**Kick-off: stand-on three-way stacking truck for very narrow aisles**

Warehouse operators want more pallets under the roof they already have. They need a battery forklift truck that runs down a very narrow aisle and stacks to the left and right without turning. Its driver stands on board and stays at floor level. They run and repair the trucks themselves, so their own fitters must be able to reach and replace what wears.

**Load.** 1,500 kg on 1,100 x 1,100 mm pallets, load centre 550 mm. The truck picks pallets up from the floor straight ahead at the aisle's end, and places them on either side.

**Aisle.** 1,600 mm between pallet faces. The floor's guide rails are 1,460 mm apart and 150 mm high. The lowest rack beam is at 250 mm.

**Height.** Forks to at least 5,200 mm. Doors between halls allow 3,200 mm with the forks down. Under the mezzanine the forks must rise 1,600 mm before the truck grows taller.

**Pace, laden.** 7 km/h travel and 0.25 m/s lift. One ramp of 5% joins the halls.

**Mass.** 6,000 kg at most with battery, unladen.

**Safety.** The truck must stand securely with the full load held out to either side at full height. The driver needs overhead protection and headroom to ISO 6055.

**Interfaces.** Interchangeable forks to ISO 2328 class 2. Chargers are 48 V, and batteries are changed from the side. A driverless version will follow, so every working movement must be measured and commanded electronically.

**Environment.** Indoors, dry, smooth concrete.

**Business.** 300 trucks a year, as a mid-priced product. We have a general truck works: plate and bar cutting, bending, welding, machining, gear cutting, painting and assembly. Regular suppliers cover castings, forgings, plastics, rubber, hydraulics, drives and electronics.

---

## What the aisle and the load demand

A pallet's diagonal is 1,556 mm, so, when centred, it can turn inside 1,600 with 22 to spare on each side. To clear the aisle and then stand flush in the rack, it must shift at least 1,100 sideways. I take 1,325, because at 1,300 a truck standing skewed between its guide rails would leave the pallet up to 11.1 short of flush.

Two load cases rule:

- **Held sideways.** The load's centre is 700 from the fork pivot: 14.7 kN x 0.70 m = 10.3 kN m, or about 10.75 with forks and carrier. At full reach, 1,363 from the truck's centre, the mast sees about 23 kN m.
- **Held ahead.** The load's centre is 1,670 ahead of the mast's middle: 14.7 x 1.67 = 24.6 kN m, before the head's own weight.

## Choosing the layout

| Question | Option | Result |
|---|---|---|
| Side stacking | Turn the whole truck | Load 1,100 plus even 600 of truck exceeds 1,600 |
| | Forks telescoping to both sides | Cannot take a pallet ahead |
| | **Traversing head, forks swinging 180°** | Does all three |
| Mast | Two stages | Rails of 3,080, overlap 760: 2 x 2,320 + 90 = 4,730 mm, too low |
| | **Three stages, full free lift** | 5,830 mm |
| Holding the head upright | Support rollers 400 apart | Stroke drops from 1,325 to 925 |
| | Rollers 120 apart | 10.75 / 0.12 = 90 kN each |
| | **One shaft, a pinion on each of two racks** | 10.75 / 0.66 = 16.3 kN per mesh |
| Rear corner opposite the drive wheel | Rigid castor | Can unload the drive wheel on a bump |
| | Sprung castor | Truck leans while stacking |
| | **Sprung castor with hydraulic lock** | Sprung for travel, firm for stacking |

## A head that cannot tip

The racks are module 6 and 50 wide, 660 apart. Each pinion has 20 teeth on a 50 mm shaft. At rest, with the load spread evenly, root stress is 16,300 / (50 x 6) x 2.95 = 160 MPa. The shaft bends, so it runs in self-aligning 22210 bearings and the pinions need a lead crown of 0.08 mm.

One 80 mm roller carries the weight, another holds the head down, and four 62 mm rollers take the forward tipping. Both 80 mm rollers run on replaceable hard strips.

## A mast that folds to 2,864 mm

Two rear cylinders raise the middle stage by 1,950, and chains raise the inner stage twice as far. Two front cylinders of 920 stroke raise the carriage 1,840 first.

All six rails are 160 x 60 x 22 channels. Adjustable side rollers take the sideways moment. The outer mast resists twist with two closed box frames, the middle stage with deep ties on flared cheeks.

## Does each axis have enough?

Moving masses are estimates.

| Axis | Needs | Has |
|---|---|---|
| Main lift | (580 + 2 x 2,825) kg x 9.81 m/s² = 61 kN | 62 kN rated; two 45 mm rods at 220 bar give 70 |
| Free lift | 2 x 2,355 kg x 9.81 m/s² = 46 kN | the same |
| Traverse | 1,930 kg to 0.21 m/s in 0.5 s, plus 1.2° of lean: 1.2 kN | 180 N m / 42 mm = 4.3 kN; 4.0 rated |
| Rotation | about 360 N m to bring the load up to speed in 1 s, 220 for the same lean | 450 x 38/21 = 814 N m; 750 rated |
| Steering | about 490 N m at rest, to be tested | 120 x 108/22 = 589 N m; 570 rated |
| Traction, level | about 1.4 kN at 2% rolling resistance | 440 N m / 0.19 m = 2.3 kN |

The pump gives 16 ml x 1,900 rpm, about 29 L/min after losses. That is 0.30 m/s at the forks.

## Pieces for 300 trucks a year

This volume does not repay large dies. Plate is cut and welded; round pieces are turned.

| Family | Material | Process | What it asks of the shape |
|---|---|---|---|
| Legs, ties, carriage, head | S355 | Flame, plasma or laser cut, or sawn; welded | Flat profiles, access for the torch |
| Body walls, doors, covers | Mostly S235 | Laser cut, bent or rolled | Constant thickness, open bends |
| Mast rails | S355 | Sawn channel | One section and length for six |
| Guard | S355 | Sawn bar and tube; bent hoop; laser-cut feet and gussets | One bend radius |
| Roller runways | 450 HB wear steel | Laser cut | Flat strip, plain holes |
| Racks, pinions, shafts | 42CrMo4 | Sawn or turned; teeth cut and hardened | Run-out for the cutter |
| Sheaves, ring gear, pivot housing | C45 | Turned; ring gear hobbed | Seats reached from the ends |
| Cylinder barrels, bases, collars | S355 | Honed tube and turned parts, welded | Lands that locate before welding |
| Rods | Hardened shaft steel | Sawn ground bar | One diameter |
| Glands, guides | Ductile iron | Turned | Round seal grooves |
| Console | ABS | Vacuum formed | Draft and large radii |

Motors, gearboxes, bearings, valves, wheels, chains, battery, controls and forged forks are bought.

## Power across three moving stages

The 48 V battery feeds a double inverter for traction and pump, and separate drivers for steering and head. Hose and mast cable share a two-groove pulley on the middle stage. The cable then hangs in a loop to the carriage, and an energy chain leads it to the head.

The stop button removes the coil supply: the contactor opens, the valves shut, the brakes close and the castor locks. A burst valve in each cylinder base guards against a failed hose.

## Building it and keeping it running

The chassis comes first, then the drive unit on its own plate, hydraulics, electrics, battery, covers and guard. The mast is built complete, craned onto two dowels, shimmed plumb and bolted. The head rolls onto the rails before its end stops and pinion shaft are fitted.

For service, the battery rolls out to the right. Runways and end stops unscrew, glands unscrew from their cylinders, and each chain end has 30 mm of take-up. A new rack is screwed down, then reamed for its two dowels.

## Check against the brief

| Target | Verdict |
|---|---|
| 1,500 kg at 550 mm | Lift force unproven: only 1 kN below the rated force, on estimated masses and without friction. Pressure to be measured; above 195 bar the rods must be thicker. Structure to be load-tested |
| 1,600 mm aisle | Turning isn't shown: skew takes 5 + 10 x 925 / 1,495 = 11 of the 22 to spare, and whether control errors and sway fit in the rest is to be worked out and tested. Flush stacking is only just reached: fork faces reach 813 from the truck's centre. With 5 of play to each guide rail and rollers 1,495 apart the truck can stand skewed, and the pallet's far corner, 980 ahead of the front rollers, then falls back 5 + 10 x 980 / 1,495 = 11.6, to 801.4 where 800 is flush. Gear play can use up that 1.4; larger guide rollers would cut the skew |
| 1,460 mm guide rails | Met: 1,450 over the rollers |
| Floor pick-up ahead, both sides | Met: fork tops lower to 90, and pallets commonly open to 100 or more; side picks must clear the 150 mm rails and legs |
| Forks to 5,200 mm | Met: 5,830 |
| 3,200 mm lowered | Met: 2,864 |
| 1,600 mm free lift | Met: 1,840 |
| 7 km/h; 0.25 m/s | 8 km/h, laden only with the load sideways, and 0.30 m/s by calculation; to be tested |
| 5% ramp, laden | Missed with forks ahead: grip is about 4.4 kN against an estimated 5.8 to start. Load sideways: 6.3 kN at peak torque, to be tested. Holding the climb takes about 4.8, twice the rated 2.3, so the motor's heating must be worked out for the ramp's length; the controller keeps the load sideways there, see the braking below |
| 6,000 kg | Estimated at 4,900 to 5,450; to be weighed |
| Full load held out at height | To be tilt-tested; estimated to tip at 6.1% on the weaker side, where a traverse of 1,300 would give 6.2% |
| ISO 6055 | Headroom 1,892 against 1,880, met; drop test to be done. The driver doesn't rise with the forks, but stands on a mat 223 above the floor |
| ISO 2328 class 2; 48 V; side battery change | Met: carrier 407 high, 24 cells, door on the right, though standard class 2A forks hang 26 lower than those drawn |
| Electronic control | Met: drive, steering, both lifts, traverse and rotation have encoders and are commanded over CAN |
| Own repairs | Missed for the mast rails and the head's cross rails, which are welded in. Question to the buyer, to be answered before release: is it enough that a worn stage or carriage unscrews, lifts out by crane and is exchanged whole? Bearings, wheels, chains, seals and runways are replaceable, times to be tested |
| Dry, smooth concrete | Polyurethane tyres suit it; its flatness, on which a raised mast's lean depends, has to be asked of the buyer |
| Mid price | Not costed; parts and shop hours to be priced before release |

These weak spots stay open, and the braking must pass its test before release:

- The S355 mast rails and cross rails will bed in under their rollers, at about 830 to 860 MPa. They must change to harder rolled mast steel.
- Only the drive wheel brakes. With a lowered load ahead I expect it to brake at about 6% of g on the level, and a 5% descent leaves little of that. So the controller holds the truck to a creep of 1 km/h with a load ahead. A tilt sensor beside the controller stops it at 1% of tilt, when its leading wheels are 1/5 x 1.46 = 0.29 m past the ramp's edge; with 0.3 s to respond it stands about 0.2 m further on. It stays there until the load is sideways and centred, and the controller keeps the load so on the slope. That puts 14.7 x 0.70 / 1.46 = 7.0 kN more on the rear wheels; release waits until a laden truck has braked safely down 5%. If it can't, the load wheels need brakes.
- The cylinders have no end cushions and rely on the controller to slow them. Unless a sum shows that they bear a stop at full speed, cushions must be added.
- At full lift the mast may sway about 66 mm and roll 1.2°, to be compared with the racks' clearances.
- The rack pinions' crown must be set at the hobbing machine; without it, the tooth ends would carry the load.

design.py (build123d, millimetres) builds the pieces and their assembly, and ends with product, the parts list, where each made piece names the folder of its shop programs. Its other words: bodies: what moves as one, the first standing still; joins: how the copies of a body hold; joints: a tree, each at 0 in the pose drawn; stops: copies that meet at the end of a range; couples: gears, screws, belts and cables; followers: pushed along until they touch; rolls: how it runs on the floor; springs: their two ends; cables: drawn only; order: each copy with the way it comes from, and how far; show: about six seconds of the product at work; along: threaded on before the wire is fixed; carries: the load of its use; yearly: how many are made in a year; spec: the ratings, loads, sizes and flows of such a product; drives: what moves each axis; tools: tool points with their payload; tolerances: datums, sizes and fits that matter, by piece. Part 1 of 7:

FILE: design.py
"""Three-way turret truck, 1,500 kg: triplex mast, traversing head and forks that swing through 180 degrees."""

import functools
import math

from build123d import *


SIDES = (-1, 1)  # right, left
UP, DOWN, FORE, AFT, LEFT, RIGHT = (0, 0, 1), (0, 0, -1), (1, 0, 0), (-1, 0, 0), (0, 1, 0), (0, -1, 0)
CUT, MIDDLE = Mode.SUBTRACT, [(0, 0)]
PITCH = {3: 0.5, 4: 0.7, 5: 0.8, 6: 1, 8: 1.25, 10: 1.5, 12: 1.75, 16: 2, 20: 2.5}  # ISO 261 coarse
CLEAR = {3: 3.4, 4: 4.5, 5: 5.5, 6: 6.6, 8: 9, 10: 11, 12: 13.5, 16: 17.5, 20: 22}  # ISO 273 medium
FINE = 1.5  # pitch of ports and cam roller studs
BACKLASH = 0.2
EDGE_BREAK = 0.4  # on the cut edges of the outside plates
DOWEL = (8, 40)  # ISO 2338 m6, in reamed holes

MAIN_STROKE, MAIN_UP = 1950, 700
FREE_STROKE = 920
TRAVERSE, HEAD_Y = 1325, 600  # flush in the rack even when the truck stands skewed between its guide rails

# Legs and base
NOSE_X, LEG_IN, LEG_OUT, LEG_WAIST_X = 600, 545, 720, -550
CLEARANCE, LEG_T, DECK_T = 50, 80, 20
LEG_TOP = CLEARANCE + LEG_T + DECK_T
EAR_X = -1010
SKID_T, SKID_Z = 20, 28
FRONT_BAR = (120, 80)
BEAM_X, BEAM_Z = (-260, 110), (60, 120)
TRAY_Z, TRAY_T = 104, 8
LOAD_WHEEL_D, LOAD_WHEEL_W, RING_T, HUB_PLAY = 150, 170, 4, 1  # every hub has a thrust ring on each side, and end play for welding and paint
BOGIE_X, BOGIE_ARM, BOGIE_T, BOGIE_HORN, BOGIE_PLAY, WELL_WALL, AXLE_END = 330, 94, 15, (118, 49), RING_T + HUB_PLAY / 2, 25, 25  # both tyres run clear of the pin between them
BOGIE_W = LOAD_WHEEL_W + 2 * RING_T + HUB_PLAY + 2 * BOGIE_T
NOSE_IN = LEG_OUT - BOGIE_W - 2 * (BOGIE_PLAY + WELL_WALL)
LOAD_WHEEL_XS, LOAD_WHEEL_Y = [BOGIE_X + s * BOGIE_ARM for s in SIDES], (NOSE_IN + LEG_OUT) / 2
AXLE_Z = LOAD_WHEEL_D / 2
KEEPER_T, KEEPER_XS = 6, (BOGIE_X + 32, BOGIE_X + 62)
LEG_SCREWS = [(443, 115), (500, 115)]
GUIDE_D, GUIDE_STUD, GUIDE_XS, GUIDE_Y = 80, 62, (560, -935), 685
DOWN_SWITCH = (230, -325)  # it looks forward at the lower track, across a gap of 6

# Body
BODY_FRONT, BODY_Y, WALL_T, WALL_R, PLATE_T = -470, 690, 10, 80, 15
BODY_REAR, CORNER, REAR_GAP = -1440, 280, 330
INSIDE_Y = BODY_Y - WALL_T
WALL_TOP, BODY_TOP, BELLY_Z = 1260, 1232, 60
STEP_Z = 215  # leaves 1892 over the mat, where ISO 6055 asks 1880
BULKHEAD_X, PARTITION_Y, BUMPER_T = -865, 85, 20
BAY_X = (BULKHEAD_X + PLATE_T, BODY_FRONT - PLATE_T)
SILL_Z, SHELF_Z, SHELF_T = 305, 1000, 8
COVER_T, TOP_T, MAT_T = 3, 4, 8
TOP_Z = BODY_TOP + TOP_T
DOOR_X, DOOR_TOP, DOOR_TAB_X, DOOR_TAB_Z, DOOR_GAP = -858, 915, -640, 990, 3
HINGE_ZS, HINGE_PITCH, HINGE_REACH = (457, 794), 30, 33
DOOR_BOLTS = [(-625, 417), (-625, 736)]
PANEL_SCREWS = [(s * 659, z) for s in SIDES for z in (1030, 1171)]
DUCT, DUCT_Z, DUCT_Y, DUCT_SCREW_YS = (50, 25, 3), 250, 520, (-480, 480)
HATCH_X, HATCH_SCREW_X, HATCH_SCREW_ZS = -1090, -1062, (400, 1150)
TOP_SCREWS = [(BULKHEAD_X + PLATE_T / 2, y) for y in (-560, 20, 620)] + [(x, PARTITION_Y + PLATE_T / 2) for x in (-1100, -1400)]
BALLAST_T, BALLAST_BOLTS = 150, [(x, y) for x in (-1370, -1140, -910) for y in (-270, 30)]  # under the driver's floor, so that it bears on the braked wheel
BATTERY_X, BATTERY_Y, BATTERY_H, BATTERY_BOLT = (-840, -492), 605, 575, (-666, -630)
ROLLER_BED, BED_XS, BED_SCREW_YS, BED_PITCH = (50, 1240, 38), (-790, -545), (-450, 450), 100
BATTERY_Z, TROLLEY_PINS = SILL_Z + 3, [(-764, 240), (-527, 240)]
BAY_FLOOR = BATTERY_Z - ROLLER_BED[2]
BATTERY_LEADS, GAS_VENTS = [(-830, -588), (-830, -622)], (-660, 962)
CASTOR, CASTOR_D, CASTOR_W, CASTOR_TRAIL = (-1090, -470), 125, 100, 45  # on a sprung arm that is locked for stacking
CASTOR_TOP, CASTOR_PLATE, CASTOR_BOLTS, CASTOR_ROOM = 160, (140, 170, 12), [(a * 55, b * 70) for a in SIDES for b in SIDES], 130
ARM_PIVOT, ARM_REAR, ARM_W, ARM_T, EAR_T, ARM_BUSH = (-915, 80), -1175, 180, 25, 20, 34
ARM_STOP, ARM_STOP_HOLE = (-1042, 160), 32  # a screw's head in a hole of the lug ends the arm's drop
CASTOR_SPRING, CASTOR_PAD = (50, 26, 92), (20, 60)  # outside, bore, fitted length; thickness, height
REST_BUTTON, LOCK_TIP_R = (25, 10, 12), 150  # DIN 6321 A: head, its height, spigot; the plunger's domed tip rolls on it
LOCK, LOCK_FLANGE, LOCK_ROD, LOCK_STROKE, LOCK_SCREWS = (CASTOR[1], 160), 20, 24, 5, [(a * 48, b * 25) for a in SIDES for b in SIDES]
PEDAL, PEDAL_SCREWS = (-1000, -90), [(0, -65), (0, 65)]
HOSE_HOLE_D, HOSE_Z, HOSE_R = 70, 200, 110  # HOSE_R is also the hose's pulley, and so the y of its two runs

# Console and guard
CONSOLE, CONSOLE_SIZE, CONSOLE_T = (-665, -325), (360, 520, 70), 4
CONSOLE_SCREWS = [(a * 120, b * 249) for a in SIDES for b in SIDES]
CONSOLE_TOP = TOP_Z + CONSOLE_SIZE[2]
LEVERS, STOP_BUTTON, DISPLAY = [(-15, 4 - 58 * k) for k in range(4)], (-15, 62), (20, 160)  # travel, lift, traverse, rotate
KEY_SWITCH, HORN_BUTTON = (-85, 150), (-85, 4)
CONTROL_SCREWS = [(0, -22), (0, 22)]
BUTTON_SCREWS = [(-30, 0), (30, 0)]
WHEEL = (-1190, 260)
POST, POST_Y, POST_X, POST_LEAN = (80, 40, 6), 640, -600, 3
POST_FOOT_T, POST_GUSSET_T, POST_VENT, POST_BOLTS = 25, 12, 14, [(-668, POST_Y), (-528, POST_Y)]
ROOF_Z, ROOF_TUBE, ROOF_FRONT, ROOF_CORNER, ROOF_REAR, ROOF_R = 2140, (50, 50, 5), -605, -1150, -1390, 150  # it yields at 34 kN over the driver, and takes the 5.4 kJ of ISO 6055 in 180
SLAT, SLAT_PITCH = (10, 50), 155  # all eight gaps are 145
SLAT_YS, SIDE_SLAT_Y = [k * SLAT_PITCH for k in range(-2, 3)], 3 * SLAT_PITCH

# Drive and steering
DRIVE, DRIVE_WHEEL_D, DRIVE_WHEEL_W = (-1130, 350), 380, 165
CASE_TOP, RING_W, SLEW_H, DRIVE_PLATE_T = 440, 30, 42, 30
SLEW_Z = CASE_TOP + RING_W
DRIVE_PLATE_Z = SLEW_Z + SLEW_H
STEER_MODULE, RING_TEETH, STEER_TEETH, STEER_ANGLE = 3, 108, 22, 220
LAYSHAFT_Y, BEVEL_RATIO, HELICAL_RATIO = 108, 4.4, 4.55
INPUT_R = LAYSHAFT_Y / (1 + HELICAL_RATIO)  # pitch radii of the helical stage
LAY_R = LAYSHAFT_Y - INPUT_R
LEDGE, LEDGE_PITCH = (220, 40), 150
LEDGES = [(-1290, 120), (-980, 120), (-980, 660)]

# Hydraulic unit
TANK_Y, TANK_Z, TANK_DEPTH, TANK_T, TANK_LID_T = (130, 415), (580, 1060), 125, 3, 8
TANK_X = BULKHEAD_X - TANK_T - TANK_DEPTH / 2
TANK_SCREWS = [(y, z) for y in (TANK_Y[0] - 13, TANK_Y[1] + 13) for z in (620, 1020)]
FILLER_Y, RETURN_Y, FILTER_Y, RETURN_PIPE = 175, 250, 345, (25, 2, 420)
PUMP, PUMP_SHELF_Z, PUMP_BRACKET_T, MOUNT_H = (-988, 565), 690, 10, 25
PUMP_MOUNTS = [(a * 78, b * 78) for a in SIDES for b in SIDES]
PUMP_BOLTS = [(-53, 0), (53, 0)]  # SAE A flange
PUMP_BRACKET_BOLTS = [(PUMP[1] + s * 70, z) for s in SIDES for z in (585, 630)]
VALVE, VALVE_SCREWS = (580, 1125), [(-65, 0), (65, 0)]

# Electrics
SINK_T, SINK_SCREWS = 10, [(x, s * 540) for x in (-810, -535) for s in SIDES]
SINK_TOP = SHELF_Z + SINK_T
MODULES = {  # place on the plate; length, width, height; power studs
    "Inverter": ((-670, 370), (240, 280, 95), 8), "Steering controller": ((-755, 110), (130, 170, 50), 5), "Converter": ((-595, 110), (120, 170, 55), 4),
    "Contactor": ((-760, -50), (100, 90, 85), 2), "Main fuse": ((-760, -205), (60, 130, 45), 2), "Vehicle controller": ((-735, -400), (170, 190, 45), 0),
    "Branch fuses": ((-610, -32), (110, 90, 45), 2), "Tilt sensor": ((-585, -470), (80, 70, 30), 0)}
STUD_H, SOCKET_H, SOCKET_IN = 14, 10, 13
BOARD, BOARD_LIFT, PLUG_H = (100, 80, 1.6), 8, 2
BOARD_PLUGS = [(-30, -29), (30, -29)] + [(13 * k - 32.5, 29) for k in range(6)] + [(38, -14)]  # supply, CAN, six outputs, enable
BOARD_HOLES = [(a * 45, b * 35) for a in SIDES for b in SIDES]
BODY_BOARD = (-590, -130)
FAN, FAN_SCREWS = (130, 1150), [(a * 52.5, b * 52.5) for a in SIDES for b in SIDES]
PLUG, PLUG_SCREWS = (-560, 950), [(0, -22), (0, 22)]
HORN, HORN_SCREWS = (-570, -270), [(0, -35), (0, 35)]
HEIGHT_ENCODER_Y, FORK_ENCODER, WIRE_OUT, WIRE_LUG = 300, (-10, -170), 33, (20, 6, 3600)
MAST_OUTLET, OUTLET_D = (400, 1150), 50
PEDAL_OUTLET, PEDAL_OUTLET_D = (-120, 1060), 20

# Mast
MAST_X, RAIL, RAIL_L, RAIL_GAP = 20, (160, 60, 22), 2710, 11
RAIL_REAR, RAIL_FRONT = MAST_X - RAIL[0] / 2, MAST_X + RAIL[0] / 2
OUTER_Y = 460
MIDDLE_Y, INNER_Y, CARRIAGE_Y = (OUTER_Y - k * (RAIL[1] + RAIL_GAP) for k in (1, 2, 3))
OUTER_Z = BEAM_Z[1]
MIDDLE_Z, INNER_Z = OUTER_Z + 10 + MAIN_UP, OUTER_Z + 10 + 2 * MAIN_UP
TIE_T, TIE_H, TIE_FRONT, CHEEK_FRONT = 40, 140, -235, 60
TIE_X = TIE_FRONT - TIE_T
FRAME_H = 150  # of the ties that take the twist of a load held sideways
OUTER_TIE_ZS = (135, 835, 2305, OUTER_Z + RAIL_L - FRAME_H)
FRAME_BOX, FRAME_KNEE, FRAME_CHEEK_T, FRAME_FRONT, FRAME_VENT = (100, FRAME_H, 10), 400, 60, 80, 4  # the two upper frames are closed boxes with cut-off corners
FRAME_X = TIE_FRONT - FRAME_BOX[0] / 2
MIDDLE_TIE_X, MIDDLE_TIE_T, MIDDLE_TIE_Y, MIDDLE_TIE_ZS = -170, 50, MIDDLE_Y - RAIL[1], (970, 1290, 2680, 3240)
MIDDLE_CHEEK, CHEEK_FLARE, HEAD_CHEEK_H, HAUNCH = (140, 45), 30, 290, (250, 130)  # the cheeks flare toward the rail; the head tie rises at its ends
MIDDLE_HEAD_Z, MIDDLE_CHEEK_Y, ROD_LUG_T = MIDDLE_TIE_ZS[-1] + FRAME_H, MIDDLE_TIE_Y + MIDDLE_CHEEK[1], 40
STRIP, STRIP_Z = (30, 70), INNER_Z + 10  # a strip along the back of each inner rail stiffens it sideways
INNER_TIE_X, INNER_TIE_Y, INNER_TIE_ZS = RAIL_REAR - STRIP[0] / 2, INNER_Y - 10 - STRIP[1], (2320, 3350, INNER_Z + RAIL_L - TIE_H)
FOOT_TIE_TOP, FOOT_WINDOW_ZS, FOOT_POST_YS = 1830, (1595, 1700), (40, 135)
SHIM_T = 3  # shims under the feet and behind the stays are chosen, from 0.5 to 6, once the rails stand plumb on the beam
FOOT_T, FOOT_TOP, FOOT_BOLT_XS, PAD_W = 50, 265, (-185, 5), 40
FOOT_DOWEL, FOOT_DOWEL_X = (16, 40), sum(FOOT_BOLT_XS) / 2
LIFTING_HOLE = (30, 2785)
FOOT_Y = OUTER_Y + TIE_T + FOOT_T / 2
STAY_T, STAY_PAD_T, STAY_GUSSET_T, STAY_BOLTS = 25, 20, 12, [(415, OUTER_TIE_ZS[1] + TIE_H / 2 + s * 40) for s in SIDES]
STAY_END = TIE_X - SHIM_T - STAY_PAD_T
HOOP_D, HOOP_ZS = 12, (1975, 2295, OUTER_Z + RAIL_L + 6)
LAMP_X, LAMP_Y, LAMP_BRACKET_T, AMBER_Z, HEAD_LAMP_Z, LAMP_SCREWS = -50, 522, 6, 2140, 2042, [(-25, 0), (25, 0)]
ROLLER_D, ROLLER_BORE, ROLLER_W, STUB_COLLAR = RAIL[0] - 2 * RAIL[2] - 0.4, 50, 36, 12
STAGE_ROLLER_ZS = (120, 630)  # above a stage's lower end
SIDE_ROLLER_D, SIDE_ROLLER_W, SIDE_PIN, SIDE_PLAY, SIDE_BLOCK = 47, 84, 25, 0.3, (108, 56, 42)  # the play is set by turning the eccentric pin
SIDE_AXLE = RAIL[1] + RAIL_GAP - RAIL[2] - SIDE_PLAY - SIDE_ROLLER_D / 2
RAIL_CAP_T, BLOCK_SCREWS, RAIL_SCREWS = 12, [(s * 48, 15) for s in SIDES], [(s * (RAIL[0] - RAIL[2]) / 2, RAIL[1] / 2) for s in SIDES]

# Cylinders, sheaves and chains
RAM_Y, MAIN_RAM_X, FREE_RAM_X = 418, -125, 180
ROD_D, BARREL_D, BARREL_WALL, COLLAR_D, GLAND_THREAD = 45, 65, 5, 80, 64
BRACKET_T, BASE_H, BASE_SPIGOT, BASE_PILOT, BASE_SCREWS = 25, 25, 8, 32, [(0, -25), (0, 25)]
GUIDE_H, GUIDE_SHOULDER, GLAND_NOSE, COLLAR_H, STOP_TUBE = 55, 25, 20, 30, 320
GUIDE_PILOT, PILOT_DEPTH = (25, 8), 10  # the guide is centred in a reamed bore of the rod
MAIN_RAM_Z, FREE_RAM_Z = OUTER_TIE_ZS[0] + TIE_H, 1770
MAIN_BARREL = BASE_SPIGOT + GUIDE_SHOULDER + STOP_TUBE + MAIN_STROKE + GLAND_NOSE
FREE_BARREL = BASE_SPIGOT + GUIDE_SHOULDER + FREE_STROKE + GLAND_NOSE
MAIN_GUIDE_Z, FREE_GUIDE_Z = MAIN_RAM_Z + BASE_H + BASE_SPIGOT + MAIN_UP, FREE_RAM_Z + BASE_H + BASE_SPIGOT + FREE_STROKE
MAIN_CLAMP_Z, FREE_CLAMP_Z, CLAMP_T, RAM_GUSSET_T = 2560, 2670, 12, 20
PORT, PIPE_D, PIPE_WALL, PIPE_Z, PIPE_R, TEE_REACH = 18, 12, 1.5, 1545, 36, 22
PORT_DEPTH, BURST_VALVE_L = 34, 16  # a burst valve is screwed into each ram's base, above the fitting
PORT_SEAL, BLEED, BLEED_DROP = (26, 18.7, 1.5), (6, 4.5), 28  # bonded seal under each fitting; bleed valve just under each gland
PIN_D, BEARING_D, BEARING_W, SHEAVE_W = 30, 72, 19, 44  # 6306
BEARING_SEAT = BEARING_D - 0.015  # M7: the outer ring turns
SPACER_D, SPACER_BORE, AXLE_NECK = 40, 31, 24
LUG_T, LUG_RISE, LUG_TOP, YOKE_T, KEEPER_BAR = 15, 85, 72, 20, (20, 10)  # the keeper stands 5 over the chain and 12 over the flanges
YOKE_W = SHEAVE_W + 2 * RING_T + HUB_PLAY + 2 * LUG_T
CHAIN_R, CHAIN_Y, MAIN_SHEAVE_X, FREE_SHEAVE_Z = 58, 190, -165, 3840
YOKE_Z = FREE_SHEAVE_Z - LUG_RISE - YOKE_T
SHEAVES = [(MAIN_SHEAVE_X, y, MIDDLE_HEAD_Z + LUG_RISE) for y in (-CHAIN_Y, CHAIN_Y)] + [(FREE_RAM_X, s * RAM_Y, FREE_SHEAVE_Z) for s in SIDES]
PULLEY_X, PULLEY_Z, PULLEY_W, PULLEY_GROOVES = MIDDLE_TIE_X + MIDDLE_TIE_T / 2, MIDDLE_HEAD_Z + 40, 44, ((13, 17), (32, 15))  # middle and width, for hose and cable
ANCHOR_H, ANCHOR_STUD, ANCHOR_RISE, ANCHOR_IN = 55, 100, 45, 6  # each chain end takes up 30; ANCHOR_IN leaves a spanner room beside the ties

# Carriage
TRACK, TRACK_X, TRACK_L, TRACK_ZS, BACKING = (100, 90, 18), 255, 1475, (3430, 4090), (90, 30)
TRACK_MID, TRACK_FRONT, CARRIAGE_T, APRON_T, APRON_Y = TRACK_X + TRACK[0] / 2, TRACK_X + TRACK[0], 30, 20, 300
BACKING_ZS = (TRACK_ZS[0] + TRACK[1] + BACKING[1], TRACK_ZS[1] - BACKING[1])  # the faces of the two backing bars
RUNWAY, RUNWAY_SCREW_X, RUNWAY_SCREW_YS, RUNWAY_SHIM_L = (70, 8), 286, [190 * (k - 3.5) for k in range(8)], 30  # hard strips for the bearers; the upper one is shimmed at each screw to run parallel with the lower
RUNWAY_ZS = (BACKING_ZS[0] + RUNWAY[1], BACKING_ZS[1] - SHIM_T - RUNWAY[1])
CARRIAGE_ROLLER_ZS, CARRIAGE_SIDE_ZS, CABLE_GLAND = (3505, 4095), (3410, 4190), 25
RACK_MODULE, RACK_DEPTH, RACK_W = 6, 35, 50  # the two racks also hold the head upright under a load held sideways
RACK_LEDGE, RACK_SCREW_YS, RACK_DOWEL_YS = 20, [100 * (k - 6.5) for k in range(14)], (-570, 570)  # a rack is set to its pinion, screwed down, then reamed and dowelled
PITCH_LINE, RACK_SCREW_X = TRACK_FRONT + 1 + RACK_DEPTH - RACK_MODULE, TRACK_FRONT + RACK_LEDGE / 2
END_STOP, END_STOP_X, END_SCREW_XS = (70, 35, 60), 300, (-18, 18)
LOOP_X, LOOP_R, LOOP_END_Y, LOOP_RISE, LOOP_SCREWS, INLET_Y = 305, 105, -20, 17, [(-9, -22), (9, -22)], -66  # the energy chain, and the glands at its ends
LOOP_TRAY_Z, LOOP_TRAY_T, LOOP_TRAY_YS, LOOP_BRACKET_T = 3655, 4, (-90, 640), 8
LOOP_ZS, LOOP_TRAY_SCREWS = (LOOP_TRAY_Z + LOOP_RISE, LOOP_TRAY_Z + LOOP_RISE + 2 * LOOP_R), [(y, LOOP_TRAY_Z - 30) for y in (-60, 105, 270)]
ANCHORS = [  # underside of the lug that each chain end is bolted through: outer mast, inner stage, ram foot, carriage
    (x, s * y, z) for x, y, z in ((MAIN_SHEAVE_X - CHAIN_R + ANCHOR_IN, CHAIN_Y, OUTER_TIE_ZS[2] - BRACKET_T), (MAIN_SHEAVE_X + CHAIN_R - ANCHOR_IN, CHAIN_Y, FOOT_WINDOW_ZS[1] - BRACKET_T),
                                  (FREE_RAM_X - CHAIN_R, RAM_Y, FREE_RAM_Z - BRACKET_T), (FREE_RAM_X + CHAIN_R, RAM_Y, TRACK_ZS[0])) for s in SIDES]

# Head
HEAD_W, HEAD_T, HEAD_BACK, HEAD_FRONT, PIVOT_X = 200, 15, 373, 600, 990
HEAD_IN = HEAD_W / 2 - HEAD_T
HEAD_Z, CAP_T = (TRACK_ZS[0] - 3, TRACK_ZS[1] + TRACK[1] + 6), 20
BOOM_Z, BOOM_T, BOOM_DRAINS = 3950, 30, [(790, -65), (790, 65)]
BOOM_NOSE, NOSE_R = PIVOT_X + 118, 60  # the nose lies within 133 of the pivot, the forks' faces at 150
HOOD_X, HOOD_KNEE, HOOD_ZS, HOOD_SCREWS = 558, 1040, (4220, 4055), [(640, 4080), (1015, 3995)]
COLUMN_SCREWS, GUSSET_Z, BOX_T = [(580, 3500), (580, 3780)], 3820, 12
CAM_D, CAM_W, CAM_STUD, CAM_YS = 62, 29, 24, (-60, 60)  # NUKR 62
CAM_WASHER = (44, 25, 4)  # ISO 7089; the upper studs reach across the wider gap over their track
BEARER_D, BEARER_W, BEARER_STUD, CAM_BAR = 80, 35, 30, (35, 60)  # NUKR 80
SHAFT_D, RACK_TEETH, TRAVERSE_TEETH, TRAVERSE_SHIFT, MOTOR_SHAFT = 50, 20, 14, 0.3, 35  # the shift keeps the motor's pinion free of undercut
MODULE, FACE_W, HUB_H, DRIVE_TEETH, PIVOT_TEETH = 4, 40, 20, 21, 38
CROWN = 0.08  # each flank of a rack pinion falls away so far at its ends, and is drawn straight
SHAFT_X = PITCH_LINE + RACK_MODULE * RACK_TEETH / 2
PINION_ZS = tuple(z + TRACK[1] - RACK_W - 5 for z in TRACK_ZS)
SHAFT_BEARING_D, SHAFT_BEARING_W, RACK_HUB_H, RETAINER_T, SHAFT_SPACER = 90, 28, 100, 4, (60, 51)  # sealed 22210: spherical rollers follow the shaft as it bends
BEARING_PROUD, RETAINER_D, RETAINER_LIP = (SHAFT_BEARING_W - CAP_T) / 2, 124, (96, 72, 2.5)  # the rollers run within the plate, the seals stand out of it; the lip's outside, bore, thickness
SHAFT_SEAT = SHAFT_BEARING_D - 0.01  # K7
GEAR_Z = BOOM_Z + 2 * RING_T
IDLER_X = PIVOT_X - MODULE * PIVOT_TEETH
BRIDGE, BRIDGE_Z = (60, 20), GEAR_Z + SHEAVE_W + RING_T + HUB_PLAY / 2  # it holds the upper end of the idler's pin
HEAD_MOTORS = [(SHAFT_X + RACK_MODULE * ((RACK_TEETH + TRAVERSE_TEETH) / 2 + TRAVERSE_SHIFT), PINION_ZS[0] + RACK_W - FACE_W),
               (IDLER_X - MODULE * (PIVOT_TEETH + DRIVE_TEETH) / 2, GEAR_Z)]  # x, underside of the pinion's teeth
DRIVE_HUB, DRIVE_HUB_H, MOTOR_KEY = 60, 40, 70
MOTOR_RISE, MOTOR_PLATE_T, MOTOR_PLATE_L, MOTOR_LEG, MOTOR_LEG_Y = FACE_W + 12, 15, 96, (60, 20), 74
MOTOR_PLATE_SCREWS, MOTOR_DOWELS = [(a * 18, b * MOTOR_LEG_Y) for a in SIDES for b in SIDES], [(0, s * MOTOR_LEG_Y) for s in SIDES]
MOTOR_SCREWS = [(a * 27, b * 27) for a in SIDES for b in SIDES]
HEAD_DRIVER_Z, HEAD_DRIVER, HEAD_BOARD_Z = 3715, (170, 140, 26), 3995
PIVOT_D, TAPER_D, TAPER_W, HOUSING_Z, HOUSING_SPIGOT, FLANGE_T = 80, 125, 29, 3790, 140, 20  # 32016
CUP_SEAT, CONE_SEAT = TAPER_D - 0.04, PIVOT_D + 0.02  # N7, m6
HUB_SEAT, GEAR_SEAT, NUT_THREAD, NUT_PITCH, PIVOT_TOP = 82, 75, 70, 2, 4020
ENCODER_SCREWS, ENCODER_BRACKET_T, MAGNET_H = [(PIVOT_X + 99, s * 22) for s in SIDES], 2, 6
STOP_R, STOP_T, STOP_TONGUE, STOP_LUG, BUFFER = 118, 20, 30, (40, 15), (30, 12)  # the swing ends at a tongue under the boom, between two buffers on the carrier

# Fork carrier and forks: ISO 2328 class 2
CARRIER_W, CARRIER_H, CARRIER_T, CARRIER_Z, CARRIER_BACK = 760, 407, 15, 3335, 90
HUB_D, HUB_Z, RIB_T, RIB_ZS = 130, (3650, HOUSING_Z + 15), 20, (3365, 3690)
FORK_L, FORK_W, FORK_T, FORK_Z, FORK_TOP, FORK_XS = 950, 100, 45, 3285, 3805, (-235, 235)
NOTCH, NOTCH_PITCH, LATCH_D, LATCH_THREAD, FORK_STOP_X = (16, 10), 70, 15, 22, 366
HOOK_GAP, HOOK_PLAY = 16, 0.5


# ---------------------------------------------------------------- features

def polar(r, angle, centre=(0, 0)):
    return centre[0] + r * math.cos(math.radians(angle)), centre[1] + r * math.sin(math.radians(angle))


def ring_of(r, count, first=0, centre=(0, 0)):
    return [polar(r, first + 360 * k / count, centre) for k in range(count)]


def around(centre, offsets):
    return [(centre[0] + u, centre[1] + v) for u, v in offsets]


def span(u0, u1, v0, v1, r=0, mode=Mode.ADD):
    """A rectangle between limits, with corners of radius r."""
    with Locations(((u0 + u1) / 2, (v0 + v1) / 2)):
        RectangleRounded(abs(u1 - u0), abs(v1 - v0), r, mode=mode) if r else Rectangle(abs(u1 - u0), abs(v1 - v0), mode=mode)


def outline(*corners, mode=Mode.ADD):
    """A polygon; a third number rounds that corner."""
    with BuildSketch() as shape:
        Polygon(*[c[:2] for c in corners], align=None)
        for u, v, *radius in corners:
            if radius:
                fillet(shape.vertices().sort_by_distance((u, v, 0))[0], radius[0])
    add(shape.sketch, mode=mode)


def beside(path, by):
    """The corners of a path that runs at a distance to the left of the given one."""
    ways = [(Vector(b) - Vector(a)).normalized() for a, b in zip(path, path[1:])]
    lefts = [Vector(-w.Y, w.X) for w in [ways[0], *ways, ways[-1]]]
    return [tuple(Vector(p) + (a + b) * (by / (1 + a.dot(b))))[:2] for p, a, b in zip(path, lefts, lefts[1:])]


def folded(path, t, r):
    """The section of a sheet whose outer face follows the path and turns left, with inside radius r."""
    inner = beside(path, t)
    outline(path[0], *[(*p, r + t) for p in path[1:-1]], path[-1], inner[-1], *[(*p, r) for p in inner[-2:0:-1]], inner[0])


def holes(d, centres):
    with Locations(*centres):
        Circle(d / 2, mode=CUT)


def block(x0, x1, y0, y1, z0, z1, mode=Mode.ADD):
    with Locations(((x0 + x1) / 2, (y0 + y1) / 2, (z0 + z1) / 2)):
        Box(abs(x1 - x0), abs(y1 - y0), abs(z1 - z0), mode=mode)


def rod(d, length, at=(0, 0, 0), way=UP, mode=Mode.ADD):
    with Locations(Plane(at, z_dir=way)):
        Cylinder(d / 2, length, align=(Align.CENTER, Align.CENTER, Align.MIN), mode=mode)


def bores(d, length, centres, z, way=UP):
    for centre in centres:
        rod(d, length, (*centre, z), way, CUT)


def drilled(d, depth, at, way):
    """A blind hole that ends in the drill's point."""
    rod(d, depth, at, way, CUT)
    with Locations(Plane(Vector(at) + Vector(way) * depth, z_dir=way)):
        Cone(d / 2, 0, 0.3 * d, align=(Align.CENTER, Align.CENTER, Align.MIN), mode=CUT)


def tapped(d, depth, at, way):
    """A blind thread, drilled three pitches deeper."""
    drilled(round(d - PITCH[d] + 0.01, 1), depth + 3 * PITCH[d], at, way)
    rod(d, depth, at, way, CUT)


def turned(*corners, mode=Mode.ADD):
    """A half section (radius, z), revolved about z."""
    with BuildSketch(Plane.XZ) as half:
        outline(*corners)
    revolve(half.sketch, Axis.Z, mode=mode)


def hexagon(across_flats, z0, z1, mode=Mode.ADD):
    with BuildSketch(Plane.XY.offset(z0)) as flats:
        RegularPolygon(across_flats / 2, 6, major_radius=False)
    extrude(flats.sketch, amount=z1 - z0, mode=mode)


def gear_teeth(module, teeth, shift=0):
    """Involute teeth of 20 degrees with the root fillet that a hob leaves, the first on +x; the profile shift is in modules."""
    pitch, angle, nose = module * teeth / 2, math.radians(20), module / 4
    half, sunk = (math.pi * module / 2 + BACKLASH) / 2 - shift * module * math.tan(angle), (1.25 - shift) * module - nose

    def rolled(along, depth, side):
        """Radius, and angle from the middle of the gap, at which a point of the hob's tooth cuts."""
        return math.hypot(along, pitch - depth), math.degrees(math.atan2(along, pitch - depth) - (along - side) / pitch)

    corner = half - sunk * math.tan(angle) - nose / math.cos(angle)
    top = math.sin(angle) * (pitch * math.sin(angle) - math.sqrt((pitch + (1 + shift) * module) ** 2 - (pitch * math.cos(angle)) ** 2))
    flank = [rolled(sunk / math.tan(a) + nose * math.cos(a), sunk + nose * math.sin(a), corner + nose * math.cos(a)) for a in map(math.radians, (90, 60, 40, 28))]
    flank += [rolled(h / math.tan(angle), h, half - h * math.tan(angle)) for h in ((0.6 - shift) * module, (0.2 - shift) * module, 0.4 * top, top)]
    (root, root_gap), (tip, tip_gap), edges = flank[0], flank[-1], []
    for k in range(teeth):
        tooth, gap = 360 * k / teeth, 360 * (k + 0.5) / teeth
        edges += [Edge.make_spline([Vector(polar(r, gap + s * a)) for r, a in flank]) for s in SIDES]
        edges.append(Edge.make_three_point_arc(*[polar(root, gap + s * root_gap) for s in (-1, 0, 1)]))
        edges.append(Edge.make_three_point_arc(*[polar(tip, tooth + s * (180 / teeth - tip_gap)) for s in (-1, 0, 1)]))
    add(Face(Wire.combine(edges)[0]))


KEYS = {30: (8, 7, 4), 35: (10, 8, 5), 50: (14, 9, 5.5), 75: (20, 12, 7.5), 82: (22, 14, 9)}  # DIN 6885 by shaft: width, height, depth in the shaft


def keyway_reach(d):
    return d / 2 + KEYS[d][1] - KEYS[d][2] + 0.3


def keyed_bore(d, z0, z1):
    """A bore with a keyway toward +x and a lead-in at each end."""
    turned((0, z0), (d / 2 + 0.8, z0), (d / 2, z0 + 0.8), (d / 2, z1 - 0.8), (d / 2 + 0.8, z1), (0, z1), mode=CUT)
    block(0, keyway_reach(d), -KEYS[d][0] / 2, KEYS[d][0] / 2, z0, z1, CUT)


def key_seat(d, z, length, side=1):
    """A round-ended seat on the +x or -x side of a shaft."""
    with BuildSketch(Plane.YZ.offset(side * (d / 2 - KEYS[d][2]))) as seat:
        with Locations((0, z)):
            SlotOverall(length, KEYS[d][0], rotation=90)
    extrude(seat.sketch, amount=side * KEYS[d][1], mode=CUT)


def flat_bar(x, y, z):
    """A sawn length of flat or square bar about its middle."""
    with BuildPart() as bar:
        Box(x, y, z)
    return bar.part


def sleeve(outside, bore, length):
    with BuildPart() as ring:
        turned((bore / 2, 0), (outside / 2, 0), (outside / 2, length), (bore / 2, length))
    return ring.part


def race(outside, bore, width, outer=0.1, inner=0.1):
    """A bearing or seal ring with its corners broken."""
    a, b = bore / 2, outside / 2
    with BuildPart() as ring:
        turned((a + inner, 0), (b - outer, 0), (b, outer), (b, width - outer), (b - outer, width), (a + inner, width), (a, width - inner), (a, inner))
    return ring.part


def channel_section(w, h, wall):
    """Its back lies on v = 0 and it opens toward +v."""
    span(-w / 2, w / 2, 0, h)
    span(wall - w / 2, w / 2 - wall, wall, h, mode=CUT)


def dowel(d, length):
    with BuildPart() as pin:
        turned((0, 0), (0.4 * d, 0), (d / 2, 0.1 * d), (d / 2, length - 0.1 * d), (0.4 * d, length), (0, length))
    return pin.part


def box_section(w, h, wall):
    RectangleRounded(w, h, 2 * wall)
    RectangleRounded(w - 2 * wall, h - 2 * wall, wall, mode=CUT)


def skins(plate, t):
    """The faces on both sides of a flat or rolled plate of thickness t."""
    return [face for face in plate.faces() if face.area > t / 2 * sum(edge.length for edge in face.edges())]


def cut_edges(plate, t):
    """The edges round both skins, but for those of round holes."""
    rims = [edge for face in skins(plate, t) for edge in face.edges()]
    return [edge for edge in rims if sum(edge.is_same(other) for other in rims) == 1 and not edge.is_closed]


def break_edges(builder, t, by):
    """A small chamfer on a plate's cut edges; without it, the plate as it comes from the torch."""
    if by:
        chamfer(cut_edges(builder.part, t), by)


def mitres(x0, x1, start, end):
    """Two saw cuts through a bar that lies along x; a positive angle leans forward toward +y."""
    split(bisect_by=Plane((x0, 0, 0), z_dir=(*polar(1, -start), 0)))
    split(bisect_by=Plane((x1, 0, 0), z_dir=(*polar(1, -end), 0)), keep=Keep.BOTTOM)


# ---------------------------------------------------------------- chassis

WHEEL_WELL = (NOSE_IN + WELL_WALL, LEG_OUT - WELL_WALL)
LEG_INSIDE = [(BULKHEAD_X, LEG_IN), (BEAM_X[1] + 8, LEG_IN, 6), (BEAM_X[1] + 8, NOSE_IN), (NOSE_X, NOSE_IN)]
WALL_PATH = [(BODY_FRONT, BODY_Y), (BODY_REAR + CORNER, BODY_Y), (BODY_REAR, BODY_Y - CORNER), (BODY_REAR, REAR_GAP)]


def make_left_leg(edge=EDGE_BREAK):
    pocket = (GUIDE_XS[0] - GUIDE_D / 2 - 5, GUIDE_Y - GUIDE_D / 2 - 5)
    with BuildPart() as leg:
        with BuildSketch(Plane.XY.offset(CLEARANCE)):
            outline(*LEG_INSIDE, (NOSE_X, pocket[1]), (*pocket, 10), (pocket[0], LEG_OUT), (LEG_WAIST_X, LEG_OUT), (BULKHEAD_X, LEG_OUT - 10))
            span(LOAD_WHEEL_XS[0] - AXLE_Z - 5, LOAD_WHEEL_XS[1] + AXLE_Z + 5, *WHEEL_WELL, r=6, mode=CUT)
        extrude(amount=LEG_T)
        rod(PIN_D, LEG_OUT - NOSE_IN, (BOGIE_X, NOSE_IN, AXLE_Z), LEFT, CUT)
        for x in KEEPER_XS:
            tapped(8, 16, (x, NOSE_IN, AXLE_Z), LEFT)
        for x, z in LEG_SCREWS:
            tapped(6, 14, (x, LEG_OUT, z), RIGHT)
        break_edges(leg, LEG_T, edge)
    return leg.part


def make_right_leg(edge=EDGE_BREAK):
    with BuildPart() as leg:
        add(mirror(make_left_leg(edge), Plane.XZ, mode=Mode.PRIVATE))
    return leg.part


def make_leg_deck(edge=EDGE_BREAK):
    with BuildPart() as deck:
        with BuildSketch():
            outline((EAR_X, 620), (BULKHEAD_X, 620), *LEG_INSIDE, (NOSE_X, LEG_OUT, 30), (LEG_WAIST_X, LEG_OUT), (EAR_X, LEG_OUT - 14, 12))
            for x in LOAD_WHEEL_XS:
                span(x - 62, x + 62, WHEEL_WELL[0] + BOGIE_T + BOGIE_PLAY, WHEEL_WELL[1] - BOGIE_T - BOGIE_PLAY, r=10, mode=CUT)
            holes(12, [(x, GUIDE_Y) for x in GUIDE_XS])
        extrude(amount=DECK_T / 2, both=True)
        break_edges(deck, DECK_T, edge)
    return deck.part


def make_skid():
    with BuildPart() as skid:
        with BuildSketch(Plane.XZ):
            outline((150, CLEARANCE), (150, CLEARANCE - 8), (300, SKID_Z), (NOSE_X - 12, SKID_Z, 10), (NOSE_X - 12, CLEARANCE))
        extrude(amount=SKID_T / 2, both=True)
    return skid.part


def make_front_bar():
    return flat_bar(FRONT_BAR[0], 2 * NOSE_IN, FRONT_BAR[1])


def make_mast_beam(edge=EDGE_BREAK):
    with BuildPart() as beam:
        with BuildSketch(Plane.XY.offset(BEAM_Z[0])):
            span(*BEAM_X, -LEG_IN, LEG_IN)
        extrude(amount=BEAM_Z[1] - BEAM_Z[0])
        for x, y in BUTTON_SCREWS:
            tapped(6, 14, (FORK_ENCODER[0] + y, FORK_ENCODER[1] + x, BEAM_Z[1]), DOWN)
        break_edges(beam, BEAM_Z[1] - BEAM_Z[0], edge)
    return beam.part


def mast_seat():
    span(FOOT_BOLT_XS[0] - PAD_W, FOOT_BOLT_XS[1] + PAD_W, -PAD_W / 2, PAD_W / 2)


def make_mast_pad():  # 5 clear of the mast's cheek
    with BuildPart() as pad:
        with BuildSketch():
            mast_seat()
            holes(20, [(x, 0) for x in FOOT_BOLT_XS])
            holes(FOOT_DOWEL[0], [(FOOT_DOWEL_X, 0)])
        extrude(amount=LEG_TOP - BEAM_Z[1])
    return pad.part


def make_foot_shim():  # it slides in past the dowel
    with BuildPart() as shim:
        with BuildSketch():
            mast_seat()
            holes(CLEAR[20] - 1, [(x, 0) for x in FOOT_BOLT_XS])
            with Locations((FOOT_DOWEL_X, -PAD_W / 2)):
                SlotCenterToCenter(PAD_W, FOOT_DOWEL[0] + 1, rotation=90, mode=CUT)
        extrude(amount=SHIM_T / 2, both=True)
    return shim.part


def make_front_tray():
    with BuildPart() as tray:
        with BuildSketch():
            span(BEAM_X[1], NOSE_X - FRONT_BAR[0], -NOSE_IN, NOSE_IN)
            holes(6, around(DOWN_SWITCH, BUTTON_SCREWS))
        extrude(amount=TRAY_T)
    return tray.part


def make_rear_tray():
    with BuildPart() as tray:
        with BuildSketch():
            span(BODY_FRONT, BEAM_X[0], -LEG_IN, LEG_IN)
        extrude(amount=TRAY_T)
    return tray.part


def side_wall():
    """The left wall as rolled, with its sloping top and the notch for the leg."""
    with BuildPart() as wall:
        with BuildSketch(Plane.XY.offset(CLEARANCE)):
            folded(WALL_PATH, WALL_T, WALL_R)
        extrude(amount=WALL_TOP - CLEARANCE)
        with BuildSketch(Plane.XZ):
            span(EAR_X, BODY_FRONT, CLEARANCE, LEG_TOP)
            outline((HATCH_X, WALL_TOP), (BODY_FRONT, TOP_Z), (BODY_FRONT, WALL_TOP))
        extrude(amount=-BODY_Y, mode=CUT)
    return wall.part


def make_left_wall(edge=EDGE_BREAK):
    with BuildPart() as wall:
        add(side_wall())
        with BuildSketch(Plane.XZ):
            outline((BODY_REAR, STEP_Z), (HATCH_X, STEP_Z, 20), (HATCH_X, WALL_TOP), (BODY_REAR, WALL_TOP))
            with Locations(*[(HATCH_SCREW_X, z) for z in HATCH_SCREW_ZS]):
                Circle(3)
            with Locations(GAS_VENTS), GridLocations(110, 30, 3, 2):  # 73 cm2 for the charging gas, under the battery bay's roof
                SlotOverall(90, 14)
        extrude(amount=-BODY_Y, mode=CUT)
        break_edges(wall, WALL_T, edge)
    return wall.part


def make_right_wall(edge=EDGE_BREAK):
    with BuildPart() as wall:
        add(mirror(side_wall(), Plane.XZ, mode=Mode.PRIVATE))
        with BuildSketch(Plane.XZ):
            outline((DOOR_X, SILL_Z), (BODY_FRONT, SILL_Z), (BODY_FRONT, DOOR_TOP), (DOOR_TAB_X, DOOR_TOP), (DOOR_TAB_X, DOOR_TAB_Z, 15), (DOOR_X, DOOR_TAB_Z, 15))
            with Locations(*TROLLEY_PINS):  # for the pins of a battery trolley
                Circle(17)
            with Locations((-1035, DOOR_TAB_Z)):
                SlotOverall(155, 8)
            with Locations(*[(DOOR_X - HINGE_REACH, z + s * HINGE_PITCH / 2) for z in HINGE_ZS for s in SIDES]):
                Circle(3)
        extrude(amount=BODY_Y, mode=CUT)
        break_edges(wall, WALL_T, edge)
    return wall.part


def cross_wall():
    """The outline of a wall across the body, stepped over the legs."""
    span(-INSIDE_Y, INSIDE_Y, LEG_TOP, BODY_TOP)
    span(-LEG_IN, LEG_IN, BELLY_Z, LEG_TOP)


def make_front_wall(edge=EDGE_BREAK):
    with BuildPart() as wall:
        with BuildSketch(Plane.YZ):
            cross_wall()
            span(-630, 630, SHELF_Z, BODY_TOP, mode=CUT)
            for s in SIDES:
                span(s * 56, s * 455, 405, 825, r=25, mode=CUT)
            holes(HOSE_HOLE_D, [(y, HOSE_Z - 20) for y in (0, HOSE_R)])
            holes(8, DOOR_BOLTS)
            holes(6, PANEL_SCREWS + [(y, DUCT_Z) for y in DUCT_SCREW_YS])
        extrude(amount=-PLATE_T)
        break_edges(wall, PLATE_T, edge)
    return wall.part


def make_bulkhead():
    with BuildPart() as wall:
        with BuildSketch(Plane.YZ):
            cross_wall()
            span(208, 508, 1168, 1214, r=16, mode=CUT)
            span(400, 520, 165, 245, r=30, mode=CUT)
            holes(112, [FAN])
            holes(PEDAL_OUTLET_D, [PEDAL_OUTLET])
            holes(LOCK_ROD + 2, [LOCK])
            holes(12, PUMP_BRACKET_BOLTS + around(LOCK, LOCK_SCREWS))
            holes(8, TANK_SCREWS + around(VALVE, VALVE_SCREWS))
            holes(6, around(PLUG, PLUG_SCREWS))
            holes(4, around(FAN, FAN_SCREWS))
        extrude(amount=PLATE_T)
        for _, y in TOP_SCREWS[:3]:
            tapped(6, 16, (PLATE_T / 2, y, BODY_TOP), DOWN)
    return wall.part

def make_partition():
    with BuildPart() as wall:
        with BuildSketch(Plane.XZ):
            outline((BULKHEAD_X, BELLY_Z), (BULKHEAD_X, BODY_TOP), (BODY_REAR, BODY_TOP), (BODY_REAR, STEP_Z), (BODY_REAR + BUMPER_T, STEP_Z), (BODY_REAR + BUMPER_T, BELLY_Z))
        extrude(amount=-PLATE_T)
        for x, _ in TOP_SCREWS[3:]:
            tapped(6, 16, (x, PLATE_T / 2, BODY_TOP), DOWN)
        for z in HATCH_SCREW_ZS:
            tapped(6, 16, (BODY_REAR, PLATE_T / 2, z), FORE)
    return wall.part


def make_bumper(edge=EDGE_BREAK):
    with BuildPart() as bumper:
        with BuildSketch(Plane.YZ):
            span(-REAR_GAP, REAR_GAP, CLEARANCE, STEP_Z)
        extrude(amount=BUMPER_T)
        break_edges(bumper, BUMPER_T, edge)
    return bumper.part


def footwell(inset):
    """The outline of the driver's floor, inside the right wall."""
    _, side, back, _ = [(x, -y) for x, y in beside(WALL_PATH, WALL_T + inset)]
    rear, front, inner = BODY_REAR + BUMPER_T + inset, BULKHEAD_X - inset, PARTITION_Y - inset
    outline((front, inner), (rear, inner), (rear, back[1] - (rear - back[0]), 40), (*side, WALL_R - inset), (front, side[1]))


def make_floor():
    with BuildPart() as floor:
        with BuildSketch():
            footwell(0)
            holes(CLEAR[10], BALLAST_BOLTS)
            holes(6, around(PEDAL, PEDAL_SCREWS))
        extrude(amount=-PLATE_T)
    return floor.part


def make_floor_mat():
    with BuildPart() as mat:
        with BuildSketch():
            footwell(14)
            holes(22, BALLAST_BOLTS)
            span(PEDAL[0] - 75, PEDAL[0] + 75, PEDAL[1] - 85, PEDAL[1] + 85, r=10, mode=CUT)
        extrude(amount=MAT_T)
    return mat.part


def make_battery_shelf():
    with BuildPart() as shelf:
        with BuildSketch():
            span(*BAY_X, -INSIDE_Y, INSIDE_Y)
            holes(12, [BATTERY_BOLT])
            holes(8, [(x, y) for x in BED_XS for y in BED_SCREW_YS])
            for x, _ in TROLLEY_PINS:
                span(x - 20, x + 20, -BODY_Y, 55 - INSIDE_Y, r=8, mode=CUT)
        extrude(amount=-BRACKET_T)
    return shelf.part


def make_ballast():  # cut away round the castor and its arm
    front, rear, inner = BULKHEAD_X - 5, BODY_REAR + BUMPER_T + 5, PARTITION_Y - 5
    notch, corner = (CASTOR[0] - CASTOR_ROOM, CASTOR[1] + CASTOR_ROOM + 20), CORNER - BODY_Y
    with BuildPart() as ballast:
        with BuildSketch():
            outline((front, inner, 20), (rear, inner, 20), (rear, corner, 60), (notch[0], corner + rear - notch[0], 15), (*notch, 20), (front, notch[1], 20))
        extrude(amount=-BALLAST_T)
        for at in BALLAST_BOLTS:
            tapped(10, 30, (*at, 0), DOWN)
    return ballast.part


def make_control_shelf():
    with BuildPart() as shelf:
        with BuildSketch():
            span(*BAY_X, -INSIDE_Y, INSIDE_Y)
            holes(PEDAL_OUTLET_D, BATTERY_LEADS)
            holes(6, SINK_SCREWS)
        extrude(amount=-SHELF_T)
    return shelf.part


def make_post_pad():
    with BuildPart() as pad:
        with BuildSketch():
            span(*BAY_X, 595, INSIDE_Y)
            holes(16, POST_BOLTS)
        extrude(amount=POST_FOOT_T / 2, both=True)
    return pad.part


def make_stay():
    with BuildPart() as stay:
        with BuildSketch(Plane.XZ):
            span(BODY_FRONT, STAY_END, OUTER_TIE_ZS[1] - 10, OUTER_TIE_ZS[1] + TIE_H + 10)
        extrude(amount=STAY_T / 2, both=True)
    return stay.part


def make_stay_gusset():
    with BuildPart() as gusset:
        with BuildSketch():
            root = OUTER_Y + STAY_T
            outline((BODY_FRONT, root), (STAY_END - 10, root), (STAY_END - 10, root + 10), (BODY_FRONT + 10, 620), (BODY_FRONT, 620))
        extrude(amount=STAY_GUSSET_T / 2, both=True)
    return gusset.part


def stay_plate(t):
    middle = OUTER_TIE_ZS[1] + TIE_H / 2
    with BuildPart() as plate:
        with BuildSketch(Plane.YZ):
            span(380, OUTER_Y + STAY_T, -TIE_H / 2 - 10, TIE_H / 2 + 10)
            holes(CLEAR[16], [(y, z - middle) for y, z in STAY_BOLTS])
        extrude(amount=-t)
    return plate.part


def make_stay_pad():
    return stay_plate(STAY_PAD_T)


def make_stay_shim():
    return stay_plate(SHIM_T)


def make_drive_ledge():
    with BuildPart() as ledge:
        Box(LEDGE[0], LEDGE[1], LEDGE[1])
        bores(12, LEDGE[1], [(s * LEDGE_PITCH / 2, 0) for s in SIDES], -LEDGE[1] / 2)
    return ledge.part


# ---------------------------------------------------------------- wheels

def make_bogie_plate():  # its horns meet the deck when it has rocked 3 degrees
    horn, top = BOGIE_HORN
    with BuildPart() as plate:
        with BuildSketch(Plane.XZ):
            outline((-horn, -24, 20), (0, -36, 100), (horn, -24, 20), (horn, top), (-horn, top))
            holes(PIN_D, MIDDLE)
            holes(AXLE_END, [(s * BOGIE_ARM, 0) for s in SIDES])
        extrude(amount=BOGIE_T / 2, both=True)
    return plate.part


def make_load_axle():
    r, neck, end, shoulder = PIN_D / 2 - 0.01, AXLE_END / 2 + 0.02, BOGIE_W / 2, BOGIE_W / 2 - BOGIE_T
    half = [(neck - 1, end), (neck, end - 1), (neck, shoulder), (r - 0.5, shoulder), (r, shoulder - 0.5)]
    with BuildPart() as axle:
        turned((0, end), *half, *[(u, -v) for u, v in half[::-1]], (0, -end))
    return axle.part


def make_bogie_pin():
    r, length = PIN_D / 2 - 0.02, LEG_OUT - NOSE_IN
    with BuildPart() as pin:
        turned((0, -14), (r - 1, -14), (r, -13), (r, -KEEPER_T - 0.3), (AXLE_NECK / 2, -KEEPER_T - 0.3), (AXLE_NECK / 2, 0.3), (r, 0.3), (r, length - 1), (r - 1, length), (0, length))
    return pin.part


def make_axle_keeper():
    with BuildPart() as keeper:
        with BuildSketch(Plane.XZ):
            span(BOGIE_X + AXLE_NECK / 2 + 0.3, KEEPER_XS[1] + 15, AXLE_Z - 15, AXLE_Z + 15, r=3)
            holes(CLEAR[8], [(x, AXLE_Z) for x in KEEPER_XS])
        extrude(amount=KEEPER_T / 2, both=True)
    return keeper.part


def bearing_bores(width):
    """Two seats for 6306 bearings with a shoulder between them, about z = 0."""
    r, end = BEARING_SEAT / 2, width / 2
    half = [(r + 0.5, end), (r, end - 0.5), (r, end - BEARING_W), (r - 3, end - BEARING_W)]
    turned((0, end), *half, *[(u, -v) for u, v in half[::-1]], (0, -end), mode=CUT)


def make_load_wheel():
    r, w = LOAD_WHEEL_D / 2, LOAD_WHEEL_W / 2
    with BuildPart() as wheel:
        turned((0, -w), (r, -w, 5), (r, w, 5), (0, w))
        bearing_bores(LOAD_WHEEL_W)
    return wheel.part


def make_wheel_spacer():
    return sleeve(SPACER_D, SPACER_BORE, LOAD_WHEEL_W - 2 * BEARING_W)


def make_sheave_spacer():
    return sleeve(SPACER_D, SPACER_BORE, SHEAVE_W - 2 * BEARING_W)


def make_thrust_ring():
    return sleeve(SPACER_D, SPACER_BORE, RING_T)


def make_guide_roller_stud():
    with BuildPart() as stud:
        turned((6.2, -GUIDE_STUD), (20, -GUIDE_STUD), (20, -57), (15, -57), (15, -6), (20, -6), (20, 0), (6.2, 0))
    return stud.part


def make_guide_roller():
    with BuildPart() as roller:
        turned((15.05, -56.9), (GUIDE_D / 2, -56.9, 4), (GUIDE_D / 2, -6.1, 4), (15.05, -6.1))
    return roller.part


# The castor's arm swings on a pin between two lugs of the chassis. A spring presses it down, so that the drive wheel keeps the floor while the truck travels;
# for stacking, the lock's plunger holds it where it is and the truck stands firm on four corners.
CASTOR_UNDER, FLOOR_UNDER = CASTOR_TOP - CASTOR_PLATE[2], STEP_Z - PLATE_T
PAD_X, EAR_TOP = BULKHEAD_X - CASTOR_SPRING[2], LOCK[1] + CASTOR_PAD[1] / 2
EAR_OUT = ARM_W / 2 + EAR_T
LUG_IN = EAR_OUT + RING_T + HUB_PLAY / 2
CASTOR_SPAN, LOCK_COLLAR = 2 * (LUG_IN + EAR_T), (40, 12)


def make_castor_plate():
    with BuildPart() as plate:
        with BuildSketch(Plane.XY.offset(CASTOR_UNDER)):
            RectangleRounded(*CASTOR_PLATE[:2], 12)
            holes(CLEAR[12], CASTOR_BOLTS)
        extrude(amount=CASTOR_PLATE[2])
        turned((0, CASTOR_UNDER), (30, CASTOR_UNDER), (30, CASTOR_UNDER - 7), (42, CASTOR_UNDER - 7), (42, CASTOR_UNDER - 13), (0, CASTOR_UNDER - 13))
    return plate.part


def make_castor_fork():
    top, under, axle = CASTOR_UNDER - 0.1, CASTOR_D + 3, (-CASTOR_TRAIL, CASTOR_D / 2)
    with BuildPart() as fork:
        turned((30.05, top), (64, top), (64, under), (0, under), (0, top - 13), (42.05, top - 13), (42.05, top - 6.8), (30.05, top - 6.8))
        for s in SIDES:
            with BuildSketch(Plane.XZ.offset(s * (CASTOR_W / 2 + 6))):
                outline((-38, under + 6), (-38, under), (axle[0] - 30, axle[1] - 22, 16), (axle[0] + 20, axle[1] - 22, 16), (34, under), (34, under + 6))
            extrude(amount=4, both=True)
        rod(25, CASTOR_W + 20, (axle[0], -CASTOR_W / 2 - 10, axle[1]), LEFT)
    return fork.part


def make_castor_wheel():
    w = CASTOR_W / 2
    with BuildPart() as wheel:
        turned((12.55, -w - 1.9), (20, -w - 1.9), (20, -w), (CASTOR_D / 2, -w, 8), (CASTOR_D / 2, w, 8), (20, w), (20, w + 1.9), (12.55, w + 1.9))
    return wheel.part


def make_castor_arm():
    with BuildPart() as arm:
        with BuildSketch():
            span(ARM_REAR + 10, PAD_X - CASTOR_PAD[0], -ARM_W / 2, ARM_W / 2)
            holes(12, around((CASTOR[0], 0), CASTOR_BOLTS))
        extrude(amount=ARM_T)
    return arm.part


def make_castor_pad():  # the spring and the lock's rest button bear on it
    t, h = CASTOR_PAD
    with BuildPart() as pad:
        Box(t, ARM_W, h)
        rod(REST_BUTTON[2], t, (-t / 2, 0, 0), FORE, CUT)
    return pad.part
